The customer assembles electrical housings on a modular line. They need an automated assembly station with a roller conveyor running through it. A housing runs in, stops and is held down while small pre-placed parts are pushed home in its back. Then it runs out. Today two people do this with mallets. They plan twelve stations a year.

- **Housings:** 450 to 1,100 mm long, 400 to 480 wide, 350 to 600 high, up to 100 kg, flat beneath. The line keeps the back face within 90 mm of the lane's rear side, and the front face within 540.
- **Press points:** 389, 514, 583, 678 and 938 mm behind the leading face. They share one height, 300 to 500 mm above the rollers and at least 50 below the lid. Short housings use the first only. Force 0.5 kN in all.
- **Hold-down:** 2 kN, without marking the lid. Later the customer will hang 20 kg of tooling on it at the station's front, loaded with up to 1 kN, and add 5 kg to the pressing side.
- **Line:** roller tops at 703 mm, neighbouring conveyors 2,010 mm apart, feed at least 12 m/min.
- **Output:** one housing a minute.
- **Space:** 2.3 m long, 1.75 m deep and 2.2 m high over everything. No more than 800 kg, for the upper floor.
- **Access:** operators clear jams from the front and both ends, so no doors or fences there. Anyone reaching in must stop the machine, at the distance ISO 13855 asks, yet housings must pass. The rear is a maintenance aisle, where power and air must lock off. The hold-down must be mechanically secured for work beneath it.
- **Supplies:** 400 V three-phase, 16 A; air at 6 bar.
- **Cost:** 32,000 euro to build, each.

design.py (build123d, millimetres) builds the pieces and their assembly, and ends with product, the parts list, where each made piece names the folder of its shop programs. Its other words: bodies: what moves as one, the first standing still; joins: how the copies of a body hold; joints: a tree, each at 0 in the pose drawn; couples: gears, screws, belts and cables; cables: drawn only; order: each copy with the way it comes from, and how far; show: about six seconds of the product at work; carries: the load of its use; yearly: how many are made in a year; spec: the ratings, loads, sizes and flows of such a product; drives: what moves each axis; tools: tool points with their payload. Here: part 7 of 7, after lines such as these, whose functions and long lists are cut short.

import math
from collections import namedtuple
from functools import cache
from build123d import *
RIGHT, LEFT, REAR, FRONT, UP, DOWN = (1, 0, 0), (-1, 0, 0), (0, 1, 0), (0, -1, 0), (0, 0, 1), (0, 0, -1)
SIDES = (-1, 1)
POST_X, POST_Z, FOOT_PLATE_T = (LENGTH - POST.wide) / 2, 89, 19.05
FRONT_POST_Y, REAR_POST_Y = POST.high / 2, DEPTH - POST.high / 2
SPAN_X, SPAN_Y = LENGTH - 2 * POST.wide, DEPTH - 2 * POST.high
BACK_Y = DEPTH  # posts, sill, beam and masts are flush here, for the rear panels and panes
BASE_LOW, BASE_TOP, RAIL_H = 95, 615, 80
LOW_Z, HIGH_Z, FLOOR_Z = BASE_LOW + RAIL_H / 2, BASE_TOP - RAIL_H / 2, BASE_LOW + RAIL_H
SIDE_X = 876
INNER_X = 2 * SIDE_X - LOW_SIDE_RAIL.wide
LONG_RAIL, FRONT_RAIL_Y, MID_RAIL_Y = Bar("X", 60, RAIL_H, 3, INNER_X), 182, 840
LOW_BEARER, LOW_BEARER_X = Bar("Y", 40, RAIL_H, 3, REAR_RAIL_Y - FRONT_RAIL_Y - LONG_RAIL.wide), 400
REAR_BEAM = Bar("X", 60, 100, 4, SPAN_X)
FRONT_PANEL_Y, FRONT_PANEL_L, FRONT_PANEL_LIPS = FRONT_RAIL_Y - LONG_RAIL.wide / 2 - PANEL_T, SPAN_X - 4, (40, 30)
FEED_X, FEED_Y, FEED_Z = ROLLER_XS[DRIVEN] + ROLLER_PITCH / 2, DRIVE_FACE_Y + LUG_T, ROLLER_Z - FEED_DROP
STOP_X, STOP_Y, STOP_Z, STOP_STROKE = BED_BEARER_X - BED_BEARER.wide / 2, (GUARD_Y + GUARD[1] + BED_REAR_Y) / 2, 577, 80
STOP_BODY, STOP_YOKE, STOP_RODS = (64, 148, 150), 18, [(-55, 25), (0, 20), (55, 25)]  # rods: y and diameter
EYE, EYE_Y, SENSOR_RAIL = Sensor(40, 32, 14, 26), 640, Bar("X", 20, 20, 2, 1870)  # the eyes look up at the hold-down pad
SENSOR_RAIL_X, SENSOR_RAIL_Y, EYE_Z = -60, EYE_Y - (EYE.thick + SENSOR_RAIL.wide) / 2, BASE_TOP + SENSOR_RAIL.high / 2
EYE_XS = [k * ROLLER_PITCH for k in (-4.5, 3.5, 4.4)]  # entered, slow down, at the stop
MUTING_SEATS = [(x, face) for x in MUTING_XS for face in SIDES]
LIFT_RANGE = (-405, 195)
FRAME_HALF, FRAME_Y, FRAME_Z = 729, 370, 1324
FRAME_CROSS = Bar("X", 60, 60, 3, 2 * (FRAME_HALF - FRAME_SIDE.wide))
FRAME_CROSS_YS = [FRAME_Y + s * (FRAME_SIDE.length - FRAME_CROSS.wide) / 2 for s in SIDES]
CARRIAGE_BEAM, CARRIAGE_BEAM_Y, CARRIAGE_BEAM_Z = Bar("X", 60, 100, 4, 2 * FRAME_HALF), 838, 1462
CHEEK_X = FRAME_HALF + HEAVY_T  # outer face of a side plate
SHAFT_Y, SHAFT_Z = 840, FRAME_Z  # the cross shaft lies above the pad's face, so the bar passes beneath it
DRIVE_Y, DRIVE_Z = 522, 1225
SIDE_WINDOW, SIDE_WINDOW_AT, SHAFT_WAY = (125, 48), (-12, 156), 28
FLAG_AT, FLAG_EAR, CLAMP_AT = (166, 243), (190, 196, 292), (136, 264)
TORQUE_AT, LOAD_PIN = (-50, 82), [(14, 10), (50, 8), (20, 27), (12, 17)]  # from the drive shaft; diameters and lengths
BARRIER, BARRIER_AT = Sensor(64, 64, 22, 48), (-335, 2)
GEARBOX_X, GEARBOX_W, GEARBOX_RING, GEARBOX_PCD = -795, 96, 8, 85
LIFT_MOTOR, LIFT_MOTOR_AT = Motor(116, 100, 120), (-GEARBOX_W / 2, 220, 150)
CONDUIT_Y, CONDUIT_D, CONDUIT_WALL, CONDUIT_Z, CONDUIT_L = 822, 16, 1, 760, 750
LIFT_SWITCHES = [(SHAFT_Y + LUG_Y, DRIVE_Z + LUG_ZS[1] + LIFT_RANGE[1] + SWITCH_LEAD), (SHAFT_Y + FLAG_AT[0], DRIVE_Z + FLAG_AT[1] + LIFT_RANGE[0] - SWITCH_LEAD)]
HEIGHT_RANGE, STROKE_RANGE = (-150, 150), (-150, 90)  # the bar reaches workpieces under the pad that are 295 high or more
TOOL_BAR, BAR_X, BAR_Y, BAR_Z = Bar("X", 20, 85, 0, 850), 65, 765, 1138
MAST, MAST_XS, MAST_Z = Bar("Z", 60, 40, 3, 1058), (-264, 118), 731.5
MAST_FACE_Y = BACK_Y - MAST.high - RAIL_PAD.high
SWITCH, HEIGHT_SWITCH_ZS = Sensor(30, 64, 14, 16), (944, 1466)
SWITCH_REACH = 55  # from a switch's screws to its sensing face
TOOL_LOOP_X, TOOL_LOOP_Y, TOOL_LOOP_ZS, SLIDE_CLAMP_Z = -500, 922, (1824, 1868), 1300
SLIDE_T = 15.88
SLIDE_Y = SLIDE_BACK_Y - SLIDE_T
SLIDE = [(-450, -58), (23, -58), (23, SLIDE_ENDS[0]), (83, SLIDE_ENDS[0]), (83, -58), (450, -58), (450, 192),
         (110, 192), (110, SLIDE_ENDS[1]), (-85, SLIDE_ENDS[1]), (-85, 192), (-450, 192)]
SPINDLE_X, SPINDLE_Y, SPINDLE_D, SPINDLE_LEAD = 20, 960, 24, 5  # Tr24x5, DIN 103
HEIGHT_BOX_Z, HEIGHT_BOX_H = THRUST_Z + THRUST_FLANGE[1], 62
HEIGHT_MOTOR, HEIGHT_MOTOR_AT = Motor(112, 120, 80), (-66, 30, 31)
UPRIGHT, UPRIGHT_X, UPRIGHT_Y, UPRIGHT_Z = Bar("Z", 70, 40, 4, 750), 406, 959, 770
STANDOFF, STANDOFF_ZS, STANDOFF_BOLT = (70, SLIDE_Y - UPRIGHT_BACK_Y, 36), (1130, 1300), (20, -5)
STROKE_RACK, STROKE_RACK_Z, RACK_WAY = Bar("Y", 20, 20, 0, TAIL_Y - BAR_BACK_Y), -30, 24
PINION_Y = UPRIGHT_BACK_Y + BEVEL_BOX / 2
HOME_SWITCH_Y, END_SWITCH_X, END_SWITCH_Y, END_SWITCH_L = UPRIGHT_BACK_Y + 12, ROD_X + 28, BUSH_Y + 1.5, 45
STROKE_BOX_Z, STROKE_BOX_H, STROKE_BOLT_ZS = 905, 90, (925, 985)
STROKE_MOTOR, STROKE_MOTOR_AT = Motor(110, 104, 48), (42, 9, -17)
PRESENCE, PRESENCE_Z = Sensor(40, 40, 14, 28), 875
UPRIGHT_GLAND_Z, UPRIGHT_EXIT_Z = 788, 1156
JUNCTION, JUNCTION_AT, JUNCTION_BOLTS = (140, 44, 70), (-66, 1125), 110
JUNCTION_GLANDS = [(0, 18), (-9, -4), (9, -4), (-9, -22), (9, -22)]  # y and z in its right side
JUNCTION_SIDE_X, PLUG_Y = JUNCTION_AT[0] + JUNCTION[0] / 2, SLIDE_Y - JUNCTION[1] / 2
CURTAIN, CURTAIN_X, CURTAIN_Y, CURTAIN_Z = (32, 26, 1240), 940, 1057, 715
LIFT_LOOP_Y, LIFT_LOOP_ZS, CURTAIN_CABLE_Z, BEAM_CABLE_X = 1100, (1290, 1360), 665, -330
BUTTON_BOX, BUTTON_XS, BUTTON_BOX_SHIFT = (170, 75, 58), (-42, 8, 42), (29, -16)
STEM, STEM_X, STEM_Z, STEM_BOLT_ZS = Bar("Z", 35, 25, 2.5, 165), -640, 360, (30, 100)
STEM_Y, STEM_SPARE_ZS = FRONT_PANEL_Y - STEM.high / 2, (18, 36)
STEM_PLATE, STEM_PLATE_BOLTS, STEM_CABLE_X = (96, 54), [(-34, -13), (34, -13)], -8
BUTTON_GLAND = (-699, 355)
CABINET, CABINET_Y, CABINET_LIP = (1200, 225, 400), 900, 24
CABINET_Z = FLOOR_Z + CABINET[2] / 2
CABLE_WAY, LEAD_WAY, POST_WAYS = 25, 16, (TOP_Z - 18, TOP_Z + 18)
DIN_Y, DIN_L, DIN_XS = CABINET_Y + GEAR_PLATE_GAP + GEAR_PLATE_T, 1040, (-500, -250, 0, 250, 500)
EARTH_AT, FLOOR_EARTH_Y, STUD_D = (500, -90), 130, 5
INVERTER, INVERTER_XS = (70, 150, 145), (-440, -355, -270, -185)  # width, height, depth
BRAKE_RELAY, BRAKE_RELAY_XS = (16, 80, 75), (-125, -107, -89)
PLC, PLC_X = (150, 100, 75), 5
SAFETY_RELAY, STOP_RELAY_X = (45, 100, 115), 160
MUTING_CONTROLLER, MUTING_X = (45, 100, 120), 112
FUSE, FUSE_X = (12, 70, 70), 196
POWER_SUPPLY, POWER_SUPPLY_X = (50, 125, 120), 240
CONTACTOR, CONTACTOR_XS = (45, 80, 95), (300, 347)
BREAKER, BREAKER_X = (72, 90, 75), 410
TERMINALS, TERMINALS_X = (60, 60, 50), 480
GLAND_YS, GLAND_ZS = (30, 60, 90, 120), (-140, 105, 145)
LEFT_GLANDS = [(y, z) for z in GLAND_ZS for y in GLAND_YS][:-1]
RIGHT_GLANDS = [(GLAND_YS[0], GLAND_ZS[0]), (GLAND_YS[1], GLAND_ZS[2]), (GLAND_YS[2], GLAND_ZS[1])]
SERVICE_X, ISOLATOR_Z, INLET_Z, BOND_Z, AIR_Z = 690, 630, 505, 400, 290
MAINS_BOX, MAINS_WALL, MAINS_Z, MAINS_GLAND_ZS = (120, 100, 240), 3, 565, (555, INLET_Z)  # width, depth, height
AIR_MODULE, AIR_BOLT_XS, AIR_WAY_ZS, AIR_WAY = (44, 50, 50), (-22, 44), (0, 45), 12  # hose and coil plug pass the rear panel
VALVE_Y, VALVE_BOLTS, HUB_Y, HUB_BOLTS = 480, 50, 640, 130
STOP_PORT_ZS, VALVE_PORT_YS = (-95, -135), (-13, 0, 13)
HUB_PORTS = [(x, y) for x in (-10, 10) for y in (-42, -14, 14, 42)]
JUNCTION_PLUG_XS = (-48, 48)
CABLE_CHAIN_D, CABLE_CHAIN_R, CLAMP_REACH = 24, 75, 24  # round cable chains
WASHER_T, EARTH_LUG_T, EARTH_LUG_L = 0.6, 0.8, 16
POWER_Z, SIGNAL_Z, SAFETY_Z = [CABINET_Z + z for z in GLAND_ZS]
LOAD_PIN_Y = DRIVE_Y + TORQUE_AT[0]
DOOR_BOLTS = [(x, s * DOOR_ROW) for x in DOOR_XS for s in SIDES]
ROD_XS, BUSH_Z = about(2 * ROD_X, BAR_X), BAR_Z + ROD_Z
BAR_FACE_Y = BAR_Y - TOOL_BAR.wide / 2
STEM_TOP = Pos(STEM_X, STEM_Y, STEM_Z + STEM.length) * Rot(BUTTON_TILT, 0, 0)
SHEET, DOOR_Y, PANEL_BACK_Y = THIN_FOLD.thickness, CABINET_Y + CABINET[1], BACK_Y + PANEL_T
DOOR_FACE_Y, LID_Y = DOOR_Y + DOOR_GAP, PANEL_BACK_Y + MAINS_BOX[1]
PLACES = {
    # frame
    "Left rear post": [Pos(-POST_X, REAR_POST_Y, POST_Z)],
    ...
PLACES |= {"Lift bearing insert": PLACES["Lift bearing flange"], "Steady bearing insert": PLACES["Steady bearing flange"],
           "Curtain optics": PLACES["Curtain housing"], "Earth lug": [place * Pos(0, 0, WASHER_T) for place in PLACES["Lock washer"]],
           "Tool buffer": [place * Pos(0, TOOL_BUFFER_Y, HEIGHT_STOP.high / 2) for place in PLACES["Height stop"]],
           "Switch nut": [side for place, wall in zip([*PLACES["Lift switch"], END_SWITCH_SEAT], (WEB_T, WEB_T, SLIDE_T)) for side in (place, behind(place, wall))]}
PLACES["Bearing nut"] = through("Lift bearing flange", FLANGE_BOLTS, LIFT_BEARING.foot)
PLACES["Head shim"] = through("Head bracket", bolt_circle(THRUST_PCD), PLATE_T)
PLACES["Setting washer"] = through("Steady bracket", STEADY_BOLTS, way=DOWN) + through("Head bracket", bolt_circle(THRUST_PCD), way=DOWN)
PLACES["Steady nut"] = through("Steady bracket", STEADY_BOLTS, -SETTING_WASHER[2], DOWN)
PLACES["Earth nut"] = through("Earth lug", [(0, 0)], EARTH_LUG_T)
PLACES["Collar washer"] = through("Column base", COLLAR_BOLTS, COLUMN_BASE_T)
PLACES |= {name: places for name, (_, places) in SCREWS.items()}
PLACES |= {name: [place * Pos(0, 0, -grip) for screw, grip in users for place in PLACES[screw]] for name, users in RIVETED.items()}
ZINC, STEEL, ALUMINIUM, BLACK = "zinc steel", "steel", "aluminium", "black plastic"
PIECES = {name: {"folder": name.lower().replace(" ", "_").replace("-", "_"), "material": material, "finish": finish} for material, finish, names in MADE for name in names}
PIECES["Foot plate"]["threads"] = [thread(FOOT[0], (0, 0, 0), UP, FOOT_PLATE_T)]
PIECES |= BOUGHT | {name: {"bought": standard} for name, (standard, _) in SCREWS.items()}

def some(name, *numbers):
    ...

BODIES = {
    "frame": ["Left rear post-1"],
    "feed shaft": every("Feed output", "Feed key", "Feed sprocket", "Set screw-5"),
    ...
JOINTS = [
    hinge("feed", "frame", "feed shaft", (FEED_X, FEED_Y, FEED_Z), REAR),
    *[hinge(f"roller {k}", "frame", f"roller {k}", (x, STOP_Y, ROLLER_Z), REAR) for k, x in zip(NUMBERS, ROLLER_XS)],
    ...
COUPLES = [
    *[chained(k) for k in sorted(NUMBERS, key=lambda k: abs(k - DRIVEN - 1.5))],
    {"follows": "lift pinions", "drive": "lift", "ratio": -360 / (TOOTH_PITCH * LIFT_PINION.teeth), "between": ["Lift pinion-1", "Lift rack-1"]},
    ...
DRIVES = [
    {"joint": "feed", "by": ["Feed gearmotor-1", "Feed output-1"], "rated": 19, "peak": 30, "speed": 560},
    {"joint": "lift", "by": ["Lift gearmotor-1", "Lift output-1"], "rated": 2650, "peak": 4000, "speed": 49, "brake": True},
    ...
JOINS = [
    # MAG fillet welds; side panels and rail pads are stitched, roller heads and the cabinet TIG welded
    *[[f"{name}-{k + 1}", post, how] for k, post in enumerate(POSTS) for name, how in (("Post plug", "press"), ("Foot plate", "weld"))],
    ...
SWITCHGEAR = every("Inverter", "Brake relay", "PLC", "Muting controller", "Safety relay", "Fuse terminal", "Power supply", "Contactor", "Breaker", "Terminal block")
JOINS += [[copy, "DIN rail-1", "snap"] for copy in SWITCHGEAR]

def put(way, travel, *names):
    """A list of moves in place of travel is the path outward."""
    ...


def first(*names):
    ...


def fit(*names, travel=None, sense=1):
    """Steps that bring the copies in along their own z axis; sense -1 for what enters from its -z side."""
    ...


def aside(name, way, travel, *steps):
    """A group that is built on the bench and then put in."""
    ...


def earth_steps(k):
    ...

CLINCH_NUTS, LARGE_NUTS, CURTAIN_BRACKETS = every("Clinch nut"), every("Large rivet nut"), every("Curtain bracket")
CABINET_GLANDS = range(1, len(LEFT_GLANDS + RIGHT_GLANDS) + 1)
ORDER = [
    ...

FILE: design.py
    # cabinet
    *aside("cabinet", REAR, 260, first("Cabinet body"), put(LEFT, 20, "Left cabinet end"), put(RIGHT, 20, "Right cabinet end"), *fit("Standoff"),
           *fit("Earth stud-2", *some("Hanging stud", 1, 2), sense=-1), *earth_steps(2),
           *[put(FRONT, [(0, -10, 0), (0, 0, -40 * side)], *CLINCH_NUTS[k:len(DOOR_BOLTS):2]) for k, side in enumerate(SIDES)],
           *fit(*some("Cable gland", *CABINET_GLANDS)), *fit(*some("Gland nut", *CABINET_GLANDS)),
           *aside("mounting plate", REAR, 240, first("Mounting plate"), put(FRONT, 20, *CLINCH_NUTS[len(DOOR_BOLTS):-4], "Earth stud-1")),
           *fit("Mounting screw"), *earth_steps(1), put(REAR, 240, "DIN rail"), *fit("DIN rail screw")),
    *fit("Cabinet screw", travel=45), put(REAR, 240, *SWITCHGEAR),
    *aside("rear panel", REAR, 100, first("Rear panel"), *fit("Earth stud-4", sense=-1), *fit(*CLINCH_NUTS[-4:]), *earth_steps(4),
           put(REAR, 30, "Mains box", "Air service unit"), *fit("Mains box screw", "Air unit screw", "Air inlet", *some("Cable gland", 18, 19)),
           *fit(*some("Gland nut", 18, 19), travel=110)),
    *fit("Rear panel screw"),
    *aside("mains lid", REAR, 80, first("Mains lid"), put(FRONT, 50, "Isolator"), *fit("Isolator nut", "Mains inlet", travel=45), *fit("Inlet screw"),
           *fit("Inlet nut", travel=40)),
    *fit("Lid screw"),
    *aside("cabinet door", REAR, [(0, 1, 0), (0, 0, 12), (0, 60, 0)], first("Cabinet door"), *fit("Earth stud-3", sense=-1), *earth_steps(3),
           *fit("Door handle"), *fit("Handle screw"), put(FRONT, 50, "Door gasket")),
    *fit("Door screw"),
]


# ================================================================ cables and hoses
POWER, SIGNAL, SENSOR, MAINS = (9, "black rubber"), (6, "grey plastic"), (4, "black plastic"), (10, "black rubber")
CORES, CONTROL, EARTH, HOSE, BUTTON_LEAD = (5, "black plastic"), (2, "blue plastic"), (3, "green plastic"), (6, "blue plastic"), (6, "#6a2030 plastic")
BEND = 3.4  # radius, in diameters

def cable(kind, *legs):
    """Runs through its corners and rounds each; a fourth number is a radius of its own. A body's name says what carries the corners after it."""
    d, finish = kind
    body, route = "frame", []
    for leg in legs:
        if isinstance(leg, str):
            body = leg
        else:
            route.append((body, Vector(leg[:3]), leg[3] if len(leg) > 3 else BEND * d))
    ways = [(b[1] - a[1]).normalized() for a, b in zip(route, route[1:])]
    points = [(*route[0][:2], ways[0])]
    for (body, corner, radius), before, after in zip(route[1:], ways, ways[1:]):
        reach = max(radius * math.tan(math.radians(before.get_angle(after)) / 2), 1)
        points += [(body, corner - before * reach, before), (body, corner + after * reach, after)]
    points.append((*route[-1][:2], ways[-1]))
    return {"d": d, "finish": finish, "through": [[body, [round(v, 1) for v in at], [round(v, 3) for v in way]] for body, at, way in points]}


def terminal(size, x, side=1, y=DIN_Y + 20):
    """On the upper (1) or lower (-1) terminal row of a device in the cabinet."""
    return x, y, CABINET_Z + side * size[1] / 2


def jumper(kind, a, b, rise=25):
    z = max(a[2], b[2]) + rise if a[2] > CABINET_Z else min(a[2], b[2]) - rise
    return cable(kind, a, (*a[:2], z), (*b[:2], z), b)


def from_cabinet(size, x, gland, out):
    """From a device through a gland, to a corner that lies so far out along x."""
    y, z = CABINET_Y + gland[0], CABINET_Z + gland[1]
    start = terminal(size, x, math.copysign(1, gland[1]), min(y, DIN_Y + size[2] - 28))
    swerve = [(math.copysign(CABINET[0] / 2 - 60, out), y, z)] if start[1] < y else []
    return [start, (*start[:2], z), *swerve, (out, y, z)]


def up_post(start, lane, place, leave):
    """On into a rear post, and up inside it; place is the cable's y and z in the post's hole."""
    x, _, z = start[-1]
    y, lane = REAR_POST_Y + place[0], math.copysign(POST_X + lane, x)
    return [*start, (x, y, z + place[1]), (lane, y, z + place[1]), (lane, y, leave)]


def hanging(chain, lane=(0, 0)):
    """The corners of a cable chain's loop, from its fixed clamp down and up again to its moving one."""
    body, low, *ends = chain
    fixed, moving = [(x + lane[0], y + lane[1], z) for x, y, z in ends]
    return [fixed, (*fixed[:2], low, CABLE_CHAIN_R - 1), (*moving[:2], low, CABLE_CHAIN_R - 1), body, moving]


def lift_loop(start, lane):
    """Out of the left post, through the lift's cable chain, and on to the height of the side plate's window."""
    fixed, *loop, (x, y, z) = hanging(LIFT_CABLE_CHAIN, lane)
    return [*start, (fixed[0], *start[-1][1:]), (*fixed[:2], fixed[2] + 20), *loop, (x, y, z + 50), (x, y - 70, z + 50), (x, y - 70, WINDOW_Z)]


def tool_loop(start, lane, crest):
    """Along the rear beam, out of its front, and through the tool slide's cable chain."""
    (x, hang, _), *loop, moving = hanging(TOOL_CABLE_CHAIN, lane)
    _, y, z = start[-1]
    out = z + TOOL_LOOP_ZS[1] - POST_WAYS[1]
    return [*start, (x, y, out), (x, hang, out), *loop, (*moving[:2], crest)]


def over_beam(start, x, z):
    """Along the rear beam and out of its top."""
    y = BACK_Y - REAR_BEAM.wide / 2
    return [*start, (BEAM_CABLE_X + x, y, start[-1][2]), (BEAM_CABLE_X + x, y, z)]


def from_junction(gland, out):
    y, z = PLUG_Y + JUNCTION_GLANDS[gland][0], JUNCTION_AT[1] + JUNCTION_GLANDS[gland][1]
    return ["tool slide", (JUNCTION_SIDE_X + (12 if gland else -10), y, z), (out, y, z)]


def down_upright(gland, rise, x, y, low):
    """From the junction box into the upright, and down inside it past the rack."""
    enter, y = UPRIGHT_EXIT_Z + rise, UPRIGHT_Y + y
    return [*from_junction(gland, JUNCTION_SIDE_X + 160), (UPRIGHT_X - 110, y, enter), (UPRIGHT_X + x, y, enter), (UPRIGHT_X + x, y, low)]


def on_lug(copy, along, over=2.6):
    return tuple((PLACES["Earth lug"][copy] * Pos(EARTH_LUG_L + along, 0, over)).position)


def earth_lead(copy, x, *corners_between):
    """From the terminal block, at x from its middle, to the lug of an earth stud."""
    return cable(EARTH, terminal(TERMINALS, TERMINALS_X + x, -1), *[(TERMINALS_X + x, y, z) for y, z in corners_between], on_lug(copy, 0))


def to_hub(port, *start, side=-1):
    """A sensor lead that drops into the base and onto a socket of the left hub, or of the right one (1)."""
    x, y, z = HUB_PORTS[port][0] + side * LOW_BEARER_X, HUB_Y + HUB_PORTS[port][1], FLOOR_Z + 90 + 6 * port
    across = [(start[-1][0], y, z)] if abs(start[-1][1] - y) > 50 else []
    return cable(SENSOR, *start, (*start[-1][:2], z), *across, (x, y, z), (x, y, FLOOR_Z + 50))


def hub_trunk(side, size, x, gland):
    """From a device in the cabinet to the end of a hub."""
    riser, hub = -side * RISER_X, side * LOW_BEARER_X
    return cable(SIGNAL, *from_cabinet(size, x, gland, riser), (riser, MID_RAIL_Y, SIGNAL_Z), (riser - 15 * side, MID_RAIL_Y, FLOOR_Z + 12),
                 (hub, MID_RAIL_Y, FLOOR_Z + 12), (hub, HUB_Y + HUB_BOLTS / 2 + 8, FLOOR_Z + 12))


def eye_lead(x, face=1):
    """Out of an eye's underside; from beyond the base it first runs in along the sensor rail."""
    y = SENSOR_RAIL_Y + face * (SENSOR_RAIL.wide + EYE.thick) / 2
    if abs(x) < SIDE_X:
        return [(x, y, EYE_Z - 8)]
    return [(math.copysign(at, x), y, EYE_Z) for at in (abs(x) - EYE.wide / 2, INNER_X / 2 - 40)]


def curtain_lead(side, gland):
    start = up_post(from_cabinet(MUTING_CONTROLLER, MUTING_X + 8 * side, gland, side * (SPAN_X / 2 - 45)), -12, (0, 6), CURTAIN_CABLE_Z)
    x = side * CURTAIN_X
    return cable(SENSOR, *start, (x, REAR_POST_Y, CURTAIN_CABLE_Z), (x, CURTAIN_Y, CURTAIN_CABLE_Z + 15), (x, CURTAIN_Y, CURTAIN_Z))


def on_stem(x, y, z):
    return tuple((STEM_TOP * Pos(x, y, z)).position)


WINDOW_Y, WINDOW_Z, GAP_X = SHAFT_Y + SIDE_WINDOW_AT[0], DRIVE_Z + SIDE_WINDOW_AT[1] + 12, CHEEK_X + 22
LIFT_BOX_X, LIFT_BOX_Y = GEARBOX_X - 2, DRIVE_Y + LIFT_MOTOR_AT[1] - 82
BARRIER_Y = SHAFT_Y + BARRIER_AT[0]
PLUG_XS, PLUG_Z = [JUNCTION_AT[0] + x for x in JUNCTION_PLUG_XS], JUNCTION_AT[1] + JUNCTION[2] / 2 + 42
HEIGHT_LEAD_X, HEIGHT_LEAD_Z = SPINDLE_X + HEIGHT_MOTOR_AT[0] - 33, HEIGHT_BOX_Z + 90
FEED_BOX = (FEED_X - 152, FEED_Y + 120, FEED_Z - 82)
STROKE_BOX, STROKE_TAIL = (UPRIGHT_X - 80, PINION_Y + 9, STROKE_BOX_Z - 66), (UPRIGHT_X + 172, PINION_Y + STROKE_MOTOR_AT[1])
LIFT_CABLE_CHAIN = ("carriage", 1000, (CLAMP_REACH - SPAN_X / 2, LIFT_LOOP_Y, LIFT_LOOP_ZS[0]), (CLAMP_REACH - FRAME_HALF, SHAFT_Y + CLAMP_AT[0], DRIVE_Z + CLAMP_AT[1]))
TOOL_CABLE_CHAIN = ("tool slide", 1055, (TOOL_LOOP_X, TOOL_LOOP_Y, TOOL_LOOP_ZS[0]), (BAR_X + SLIDE[0][0] - CLAMP_REACH, SLIDE_Y + SLIDE_T / 2, SLIDE_CLAMP_Z))
RISER_X = -CABINET[0] / 2 - 65  # the cables turn here, left of the cabinet
MAST_SIDE_X, SWITCH_TAIL = MAST_XS[0] - (MAST.wide + SWITCH.thick) / 2, SWITCH.high - SWITCH_REACH
HOME_TAIL = (UPRIGHT_X - (STANDOFF[0] + SWITCH.thick) / 2, HOME_SWITCH_Y + SWITCH_TAIL, STANDOFF_ZS[0] + STANDOFF_BOLT[1] + 5)
END_TAIL, OVER_BUSH = (BAR_X + END_SWITCH_X, END_SWITCH_Y - END_SWITCH_L, BAR_Z + STROKE_RACK_Z), (UPRIGHT_X - 55, PINION_Y - 14, BUSH_Z + 30)
PORT_X, PORT_Y, DUMP_X = STOP_X - STOP_BODY[0] / 2, STOP_Y + STOP_BODY[1] / 2 + 14, SERVICE_X - AIR_MODULE[0]
INLET_BACK_Y, ISOLATOR_Y, ISOLATOR_LOW, AIR_WAY_Y = LID_Y + MAINS_WALL - 30, LID_Y - 50, ISOLATOR_Z - 35, PANEL_BACK_Y - 14
CABLES = [
    # supply
    cable(CORES, (SERVICE_X + 16, INLET_BACK_Y, INLET_Z), (SERVICE_X + 16, ISOLATOR_Y, INLET_Z), (SERVICE_X + 16, ISOLATOR_Y, ISOLATOR_LOW)),
    cable(MAINS, *from_cabinet(TERMINALS, TERMINALS_X - 10, RIGHT_GLANDS[0], SERVICE_X), (SERVICE_X, CABINET_Y + GLAND_YS[0], MAINS_GLAND_ZS[0]),
          (SERVICE_X, ISOLATOR_Y, MAINS_GLAND_ZS[0]), (SERVICE_X, ISOLATOR_Y, ISOLATOR_LOW)),
    cable(EARTH, terminal(TERMINALS, EARTH_AT[0], -1, DIN_Y + 9), on_lug(0, 12), on_lug(0, 0)),
    earth_lead(1, 20, (DIN_Y + 20, CABINET_Z - 65), (DIN_Y + 75, CABINET_Z - 65), (DIN_Y + 75, on_lug(1, 0)[2])),
    earth_lead(2, 26, (DIN_Y + 20, CABINET_Z - 55), (DIN_Y + 140, CABINET_Z - 55), (DIN_Y + 140, FLOOR_Z + 35), (on_lug(2, 0)[1], FLOOR_Z + 35)),
    cable(EARTH, (SERVICE_X + 2, INLET_BACK_Y, INLET_Z), (SERVICE_X + 2, BACK_Y - 40, INLET_Z), on_lug(3, 50, 40), on_lug(3, 12), on_lug(3, 0)),
    cable(EARTH, (SERVICE_X - 2, INLET_BACK_Y, INLET_Z), (SERVICE_X - 2, BACK_Y - 50, INLET_Z), on_lug(4, 24, 120), on_lug(4, 24), on_lug(4, 0)),
    *[cable((CABLE_CHAIN_D, BLACK), *hanging(chain)) for chain in (LIFT_CABLE_CHAIN, TOOL_CABLE_CHAIN)],
    # in the cabinet
    jumper(CORES, terminal(TERMINALS, TERMINALS_X), terminal(BREAKER, BREAKER_X)),
    jumper(CORES, terminal(BREAKER, BREAKER_X - 10, -1), terminal(CONTACTOR, CONTACTOR_XS[1] + 8, -1)),
    jumper(CORES, terminal(BREAKER, BREAKER_X + 10, -1), terminal(POWER_SUPPLY, POWER_SUPPLY_X + 10, -1)),
    jumper(CORES, *[terminal(CONTACTOR, x + 8) for x in CONTACTOR_XS]),
    jumper(CORES, terminal(CONTACTOR, CONTACTOR_XS[0] + 8, -1, DIN_Y + 60), terminal(INVERTER, INVERTER_XS[-1] + 24, -1, DIN_Y + 60), 40),
    *[jumper(CORES, terminal(INVERTER, a + 20, -1, DIN_Y + 120), terminal(INVERTER, b - 20, -1, DIN_Y + 120)) for a, b in zip(INVERTER_XS, INVERTER_XS[1:])],
    *[jumper(CONTROL, terminal(INVERTER, a + 20, 1, DIN_Y + 62), terminal(INVERTER, b - 20, 1, DIN_Y + 62), 12) for a, b in zip(INVERTER_XS, INVERTER_XS[1:])],
    jumper(CONTROL, terminal(PLC, PLC_X - 68, 1, DIN_Y + 32), terminal(INVERTER, INVERTER_XS[-1] + 20, 1, DIN_Y + 62), 12),
    jumper(CONTROL, terminal(POWER_SUPPLY, POWER_SUPPLY_X - 10, 1, DIN_Y + 30), terminal(FUSE, FUSE_X, 1, DIN_Y + 30), 12),
    *[jumper(CONTROL, terminal(FUSE, FUSE_X, -1, DIN_Y + y), terminal(size, x, -1, DIN_Y + y), 12)
      for size, x, y in ((SAFETY_RELAY, STOP_RELAY_X + 12, 36), (MUTING_CONTROLLER, MUTING_X + 12, 42), (PLC, PLC_X + 50, 48))],
    *[jumper(CONTROL, terminal(SAFETY_RELAY, x - 12, -1, DIN_Y + y), terminal(PLC, PLC_X + 62, -1, DIN_Y + y), 12) for x, y in ((MUTING_X, 20), (STOP_RELAY_X, 26))],
    jumper(CONTROL, terminal(SAFETY_RELAY, STOP_RELAY_X - 12, 1, DIN_Y + 90), terminal(MUTING_CONTROLLER, MUTING_X + 12, 1, DIN_Y + 90), 12),  # reset, emergency stop
    *[jumper(CONTROL, terminal(MUTING_CONTROLLER, MUTING_X, -1, DIN_Y + 86 + 4 * k), terminal(INVERTER, x + 24, -1, DIN_Y + 86 + 4 * k), 12)
      for k, x in enumerate(INVERTER_XS)],  # safe torque off
    jumper(CONTROL, terminal(MUTING_CONTROLLER, MUTING_X, -1, DIN_Y + 53), terminal(BRAKE_RELAY, BRAKE_RELAY_XS[-1], -1, DIN_Y + 53), 18),
    *[jumper(CONTROL, terminal(SAFETY_RELAY, STOP_RELAY_X + 17, 1, DIN_Y + y), terminal(CONTACTOR, x - 12, 1, DIN_Y + y)) for x, y in zip(CONTACTOR_XS, (60, 68))],
    *[jumper(CONTROL, terminal(PLC, PLC_X - 40 - 11 * k, -1), terminal(BRAKE_RELAY, x, -1), 22 - 5 * k) for k, x in enumerate(BRAKE_RELAY_XS)],
    *[jumper(CONTROL, terminal(BRAKE_RELAY, x, -1, DIN_Y + 42), terminal(INVERTER, at + 12, -1, DIN_Y + 42), 22 - 5 * k)
      for k, (x, at) in enumerate(zip(BRAKE_RELAY_XS[::-1], INVERTER_XS[1:]))],
    # A1
    cable(POWER, *from_cabinet(INVERTER, INVERTER_XS[0], LEFT_GLANDS[0], RISER_X), (RISER_X, FEED_BOX[1], POWER_Z), (*FEED_BOX[:2], POWER_Z), FEED_BOX),
    # A2: load pin, motor with brake, encoder, light barrier
    cable(SENSOR, "carriage", (-GAP_X, LOAD_PIN_Y + LOAD_PIN[2][0] / 2, DRIVE_Z + TORQUE_AT[1]), (-GAP_X, LIFT_BOX_Y, DRIVE_Z + TORQUE_AT[1]),
          (-GAP_X, LIFT_BOX_Y, WINDOW_Z), (LIFT_BOX_X, LIFT_BOX_Y, WINDOW_Z)),
    cable(POWER, *lift_loop(up_post(from_cabinet(INVERTER, INVERTER_XS[1], LEFT_GLANDS[1], RISER_X - 70), 18, (0, 6), LIFT_LOOP_ZS[1] + 6), (5, 0)),
          (CLAMP_REACH + 5 - FRAME_HALF, WINDOW_Y, WINDOW_Z - 5), (-GAP_X, WINDOW_Y, WINDOW_Z - 5), (-GAP_X, LIFT_BOX_Y, WINDOW_Z + 25), (LIFT_BOX_X, LIFT_BOX_Y, WINDOW_Z + 25)),
    cable(SIGNAL, *lift_loop(up_post(from_cabinet(PLC, PLC_X - 35, LEFT_GLANDS[5], RISER_X - 70), 4, (0, -6), LIFT_LOOP_ZS[1] - 2), (-3, -4)),
          (CLAMP_REACH - 3 - FRAME_HALF, WINDOW_Y, WINDOW_Z + 6), (-GAP_X, WINDOW_Y, WINDOW_Z + 6), (-GAP_X, LIFT_BOX_Y, WINDOW_Z + 60), (LIFT_BOX_X, LIFT_BOX_Y, WINDOW_Z + 60)),
    cable(SENSOR, *lift_loop(up_post(from_cabinet(PLC, PLC_X - 10, LEFT_GLANDS[6], RISER_X - 50), -4, (0, 6), LIFT_LOOP_ZS[1] - 4), (-7, 3)),
          (CLAMP_REACH - 7 - FRAME_HALF, WINDOW_Y + 22, WINDOW_Z), (-GAP_X, WINDOW_Y + 22, WINDOW_Z), (-GAP_X, CARRIAGE_BEAM_Y, CARRIAGE_BEAM_Z),
          (GAP_X, CARRIAGE_BEAM_Y, CARRIAGE_BEAM_Z), (GAP_X - 12, WINDOW_Y - 60, FRAME_Z), (GAP_X - 12, BARRIER_Y, FRAME_Z),
          (GAP_X - 12, BARRIER_Y, DRIVE_Z + BARRIER_AT[1]), (FRAME_HALF, BARRIER_Y, DRIVE_Z + BARRIER_AT[1])),
    # A3: motor with brake, encoder
    cable(POWER, *over_beam(up_post(from_cabinet(INVERTER, INVERTER_XS[2], LEFT_GLANDS[2], RISER_X - 50), 29, (-5.5, -3), POST_WAYS[0] + 3), -5, HEIGHT_LEAD_Z - 30),
          (HEIGHT_LEAD_X, BACK_Y - REAR_BEAM.wide / 2, HEIGHT_LEAD_Z), (HEIGHT_LEAD_X, SPINDLE_Y + HEIGHT_MOTOR_AT[1] + 37, HEIGHT_LEAD_Z)),
    cable(SIGNAL, *over_beam(up_post(from_cabinet(PLC, PLC_X + 40, LEFT_GLANDS[9], RISER_X - 70), -8, (-7, -2), POST_WAYS[0] - 4), 5, HEIGHT_LEAD_Z - 45),
          (SPINDLE_X, BACK_Y - REAR_BEAM.wide / 2, HEIGHT_LEAD_Z - 45), (SPINDLE_X, SPINDLE_Y + 70, HEIGHT_LEAD_Z), (SPINDLE_X, SPINDLE_Y + 19, HEIGHT_LEAD_Z)),
    # A4: two cables through the chain to the junction box, then motor with brake, encoder, distance sensor and both switches
    cable(POWER, *tool_loop(up_post(from_cabinet(INVERTER, INVERTER_XS[3], LEFT_GLANDS[3], RISER_X - 30), 29, (5.5, -3), POST_WAYS[1] + 3), (5, 0), SLIDE_CLAMP_Z + 65),
          (PLUG_XS[0], PLUG_Y, SLIDE_CLAMP_Z + 65), (PLUG_XS[0], PLUG_Y, PLUG_Z)),
    cable(SIGNAL, *tool_loop(up_post(from_cabinet(PLC, PLC_X + 15, LEFT_GLANDS[7], RISER_X - 30), 8, (7, 0), POST_WAYS[1] - 4), (-4, 0), SLIDE_CLAMP_Z + 78),
          (PLUG_XS[1] - 25, PLUG_Y, SLIDE_CLAMP_Z + 78), (PLUG_XS[1], PLUG_Y, PLUG_Z + 30), (PLUG_XS[1], PLUG_Y, PLUG_Z)),
    cable(POWER, *down_upright(0, 5, 12, 0, UPRIGHT_GLAND_Z), (STROKE_BOX[0] - 33, UPRIGHT_Y, UPRIGHT_GLAND_Z), (STROKE_BOX[0] - 33, *STROKE_BOX[1:]), STROKE_BOX),
    cable(SIGNAL, *down_upright(1, -4, 2, 0, UPRIGHT_GLAND_Z), (STROKE_TAIL[0] - 40, UPRIGHT_Y, UPRIGHT_GLAND_Z), (*STROKE_TAIL, UPRIGHT_GLAND_Z + 18),
          (*STROKE_TAIL, STROKE_BOX_Z + STROKE_MOTOR_AT[2] - STROKE_MOTOR.d / 2 - 1.5)),
    cable(SENSOR, *down_upright(2, -2, 0, 7, PRESENCE_Z), (UPRIGHT_X, UPRIGHT_Y - UPRIGHT.high / 2, PRESENCE_Z)),
    cable(SENSOR, *from_junction(4, HOME_TAIL[0]), HOME_TAIL),
    cable(SENSOR, *from_junction(3, OVER_BUSH[0]), OVER_BUSH, (END_TAIL[0], *OVER_BUSH[1:]), (END_TAIL[0], OVER_BUSH[1], END_TAIL[2]), END_TAIL),
    # the left hub and its eight leads
    hub_trunk(-1, PLC, PLC_X - 55, LEFT_GLANDS[4]),
    *[to_hub(k, (lane - SIDE_X, y - 15, z), (lane - SIDE_X, CONDUIT_Y, z)) for k, ((y, z), lane) in enumerate(zip(LIFT_SWITCHES, (-3.5, 1)))],
    *[to_hub(k, (MAST_SIDE_X, BACK_Y - MAST.high / 2, z - SWITCH.wide / 2), (MAST_SIDE_X, BACK_Y - 20 + 5 * k, z - 60), (MAST_SIDE_X, BACK_Y - 20 + 5 * k, MAST_Z + 70),
             (MAST_SIDE_X, MAST_FACE_Y - 5 * k, MAST_Z + 15), (MAST_SIDE_X, MAST_FACE_Y - 5 * k, BASE_TOP - 30), (RISER_X + 10 * k, MAST_FACE_Y - 5 * k, BASE_TOP - 30))
      for k, z in enumerate(HEIGHT_SWITCH_ZS, 2)],
    *[to_hub(k, *eye_lead(x)) for k, x in enumerate(EYE_XS, 4)],
    to_hub(7, (LOW_BEARER_X, VALVE_Y + 55, FLOOR_Z + 52)),
    # stop circuit: the right hub with the muting sensors and the dump valve, the curtain, the buttons
    hub_trunk(1, MUTING_CONTROLLER, MUTING_X, RIGHT_GLANDS[2]),
    *[to_hub(port, *eye_lead(*seat), side=1) for port, seat in enumerate(MUTING_SEATS)],
    to_hub(7, (DUMP_X, AIR_WAY_Y, AIR_Z + AIR_WAY_ZS[1]), (DUMP_X, AIR_WAY_Y - 50, AIR_Z + AIR_WAY_ZS[1]), side=1),
    curtain_lead(-1, LEFT_GLANDS[10]), curtain_lead(1, RIGHT_GLANDS[1]),
    cable(BUTTON_LEAD, *from_cabinet(SAFETY_RELAY, STOP_RELAY_X, LEFT_GLANDS[8], BUTTON_GLAND[0]), (BUTTON_GLAND[0], MID_RAIL_Y - 60, SAFETY_Z),
          (BUTTON_GLAND[0], MID_RAIL_Y - 60, BUTTON_GLAND[1]), (BUTTON_GLAND[0], FRONT_PANEL_Y - 55, BUTTON_GLAND[1]),
          (STEM_X - 18, STEM_Y - 30, STEM_Z - 50), *[(STEM_X + STEM_CABLE_X, STEM_Y, STEM_Z + z) for z in (-17, 115)], on_stem(0, -4, -4), on_stem(0, -4, 17)),
    *[cable(CONTROL, on_stem(0, -4, 17), on_stem(x + BUTTON_BOX_SHIFT[0], BUTTON_BOX_SHIFT[1], 22), on_stem(x + BUTTON_BOX_SHIFT[0], BUTTON_BOX_SHIFT[1], 31)) for x in BUTTON_XS],
    # air to the valve, and on to both ends of the stop cylinder
    cable(HOSE, (DUMP_X, AIR_WAY_Y, AIR_Z), (DUMP_X, AIR_WAY_Y - 50, AIR_Z), (SERVICE_X + 70, AIR_WAY_Y - 130, FLOOR_Z + 65), (SERVICE_X + 70, VALVE_Y, FLOOR_Z + 65),
          (LOW_BEARER_X, VALVE_Y, FLOOR_Z + 65), (LOW_BEARER_X, VALVE_Y, FLOOR_Z + 36)),
    *[cable(HOSE, (LOW_BEARER_X, VALVE_Y + y, FLOOR_Z + 36), (LOW_BEARER_X, VALVE_Y + y, STOP_Z + z), (LOW_BEARER_X + 100, PORT_Y + 35, STOP_Z + z),
            (PORT_X, PORT_Y + 35, STOP_Z + z), (PORT_X, PORT_Y, STOP_Z + z)) for y, z in zip(VALVE_PORT_YS[::2], STOP_PORT_ZS)],
]

product = {
    "name": "Automated assembly station with roller conveyor",
    "yearly": 12,
    "pieces": PIECES,
    "bodies": BODIES,
    "joins": JOINS,
    "joints": JOINTS,
    "couples": COUPLES,
    "drives": DRIVES,
    "tools": [{"on": "Frame cross-1", "at": [0, FRAME_CROSS_YS[0], FRAME_Z - FRAME_CROSS.high / 2], "payload_kg": 20},
              {"on": "Tool bar-1", "at": [BAR_X, BAR_FACE_Y, BAR_Z], "payload_kg": 5}],
    "carries": [{"on": some("Roller tube", *range(3, 14)), "newtons": 3000}],  # a 100 kg workpiece, pressed with 2 kN
    # Rails
    #   400 V 3~, 16 A: inlet and lockable isolator in the mains box, gland 12, terminals, then the 6 A breaker with residual-current trip
    #   400 V 3~, 6 A for the drives: both contactors in series, looped through the four inverters (2.8 A rated in all, 4.2 A peak)
    #   24 V, 5 A: the power supply, fed ahead of the contactors, then a 4 A fuse; PLC, relays, curtain, sensors, valves and coils take 2.3 A
    #   earth: a stud of its own, masked from paint, on the frame, the rear panel, the cabinet, its door and its mounting plate; a core in each motor cable
    # Motors and brakes, on screened cables of 1 mm2 cores (10 A); each brake has its own relay, switched by the PLC, and two cores in its motor's cable
    #   feed 0.25 kW, 0.8 A: inverter 1, gland 1, through the base
    #   lift 0.25 kW, 0.8 A: inverter 2, brake relay 3, gland 2, up the left rear post and through the lift's cable chain
    #   bar height 0.18 kW, 0.7 A: inverter 3, brake relay 2, gland 3, up the post and along the rear beam
    #   bar stroke 0.12 kW, 0.5 A: inverter 4, brake relay 1, gland 4, post, rear beam, cable chain, junction box, upright
    # Encoders, on the PLC's three counter inputs: lift by gland 6, bar stroke by gland 8 and the junction box, bar height by gland 10
    # Sensors, on PLC inputs
    #   gland 5 and the left hub: two lift switches, two height switches, the three eyes, and the output to the stop valve.
    #     The second eye slows the feed to 50 mm/s, so that 100 kg meet the stop's buffers with 350 N.
    #   gland 6, in the lift encoder's cable: load pin. The lift stops at 2 kN on the workpiece, the carriage's own weight included.
    #   gland 7, the lift's cable chain and the carriage beam: light barrier, which slows the lift 47 above the workpiece
    #   gland 8 and the junction box: both stroke switches and the distance sensor
    # Stop circuits, each in two channels, and each latched until the blue button is pressed; the brakes close by their springs
    #   safety relay: emergency stop, stop and reset, by gland 9. It drops both contactors, and trips the muting controller.
    #   muting controller: the curtain by glands 11 and 13, reset by gland 9, six muting sensors and the dump valve by gland 14 and the right hub.
    #     It takes the torque off all four inverters, opens the brake relays' common and vents the stop cylinder, so all five drives are cut.
    #     A workpiece that covers both sensors of the pair before the curtain mutes the beams up to its height, and only the feed has torque.
    #     At the infeed the pair after the curtain must follow within 4 s. Muting ends when the field is free, at most 4 s after the first pair is.
    # The motors' fans sit on their shafts. The cabinet needs none: its 1.7 m2 of sheet shed 110 W at 15 K over the room.
    "cables": CABLES,
    "order": ORDER,
    "show": [{"move": {"bar stroke": STROKE_RANGE[0], "lift": LIFT_RANGE[1], "stop": STOP_STROKE}, "seconds": 0.8},
             {"move": {"feed": 720, "bar height": HEIGHT_RANGE[0]}, "seconds": 1.3},
             {"move": {"lift": -250}, "seconds": 1.2},
             {"move": {"bar stroke": 55}, "seconds": 0.7},
             {"move": {"bar stroke": STROKE_RANGE[0]}, "seconds": 0.7},
             {"move": {"lift": 0, "bar height": 0, "stop": 0}, "seconds": 0.9},
             {"move": {"feed": 1440, "bar stroke": 0}, "seconds": 1.2}],
    "spec": {"grams": 580000,
             "volts": 400, "watts": 1200,
             "loads": [{"on": "Frame cross-1", "newtons": 1000, "way": UP}, {"on": "Frame cross-2", "newtons": 2000, "way": UP},
                       {"on": "Tool bar-1", "newtons": 500, "way": REAR}, {"on": "Stop blade-1", "newtons": 650, "way": RIGHT}]},
}
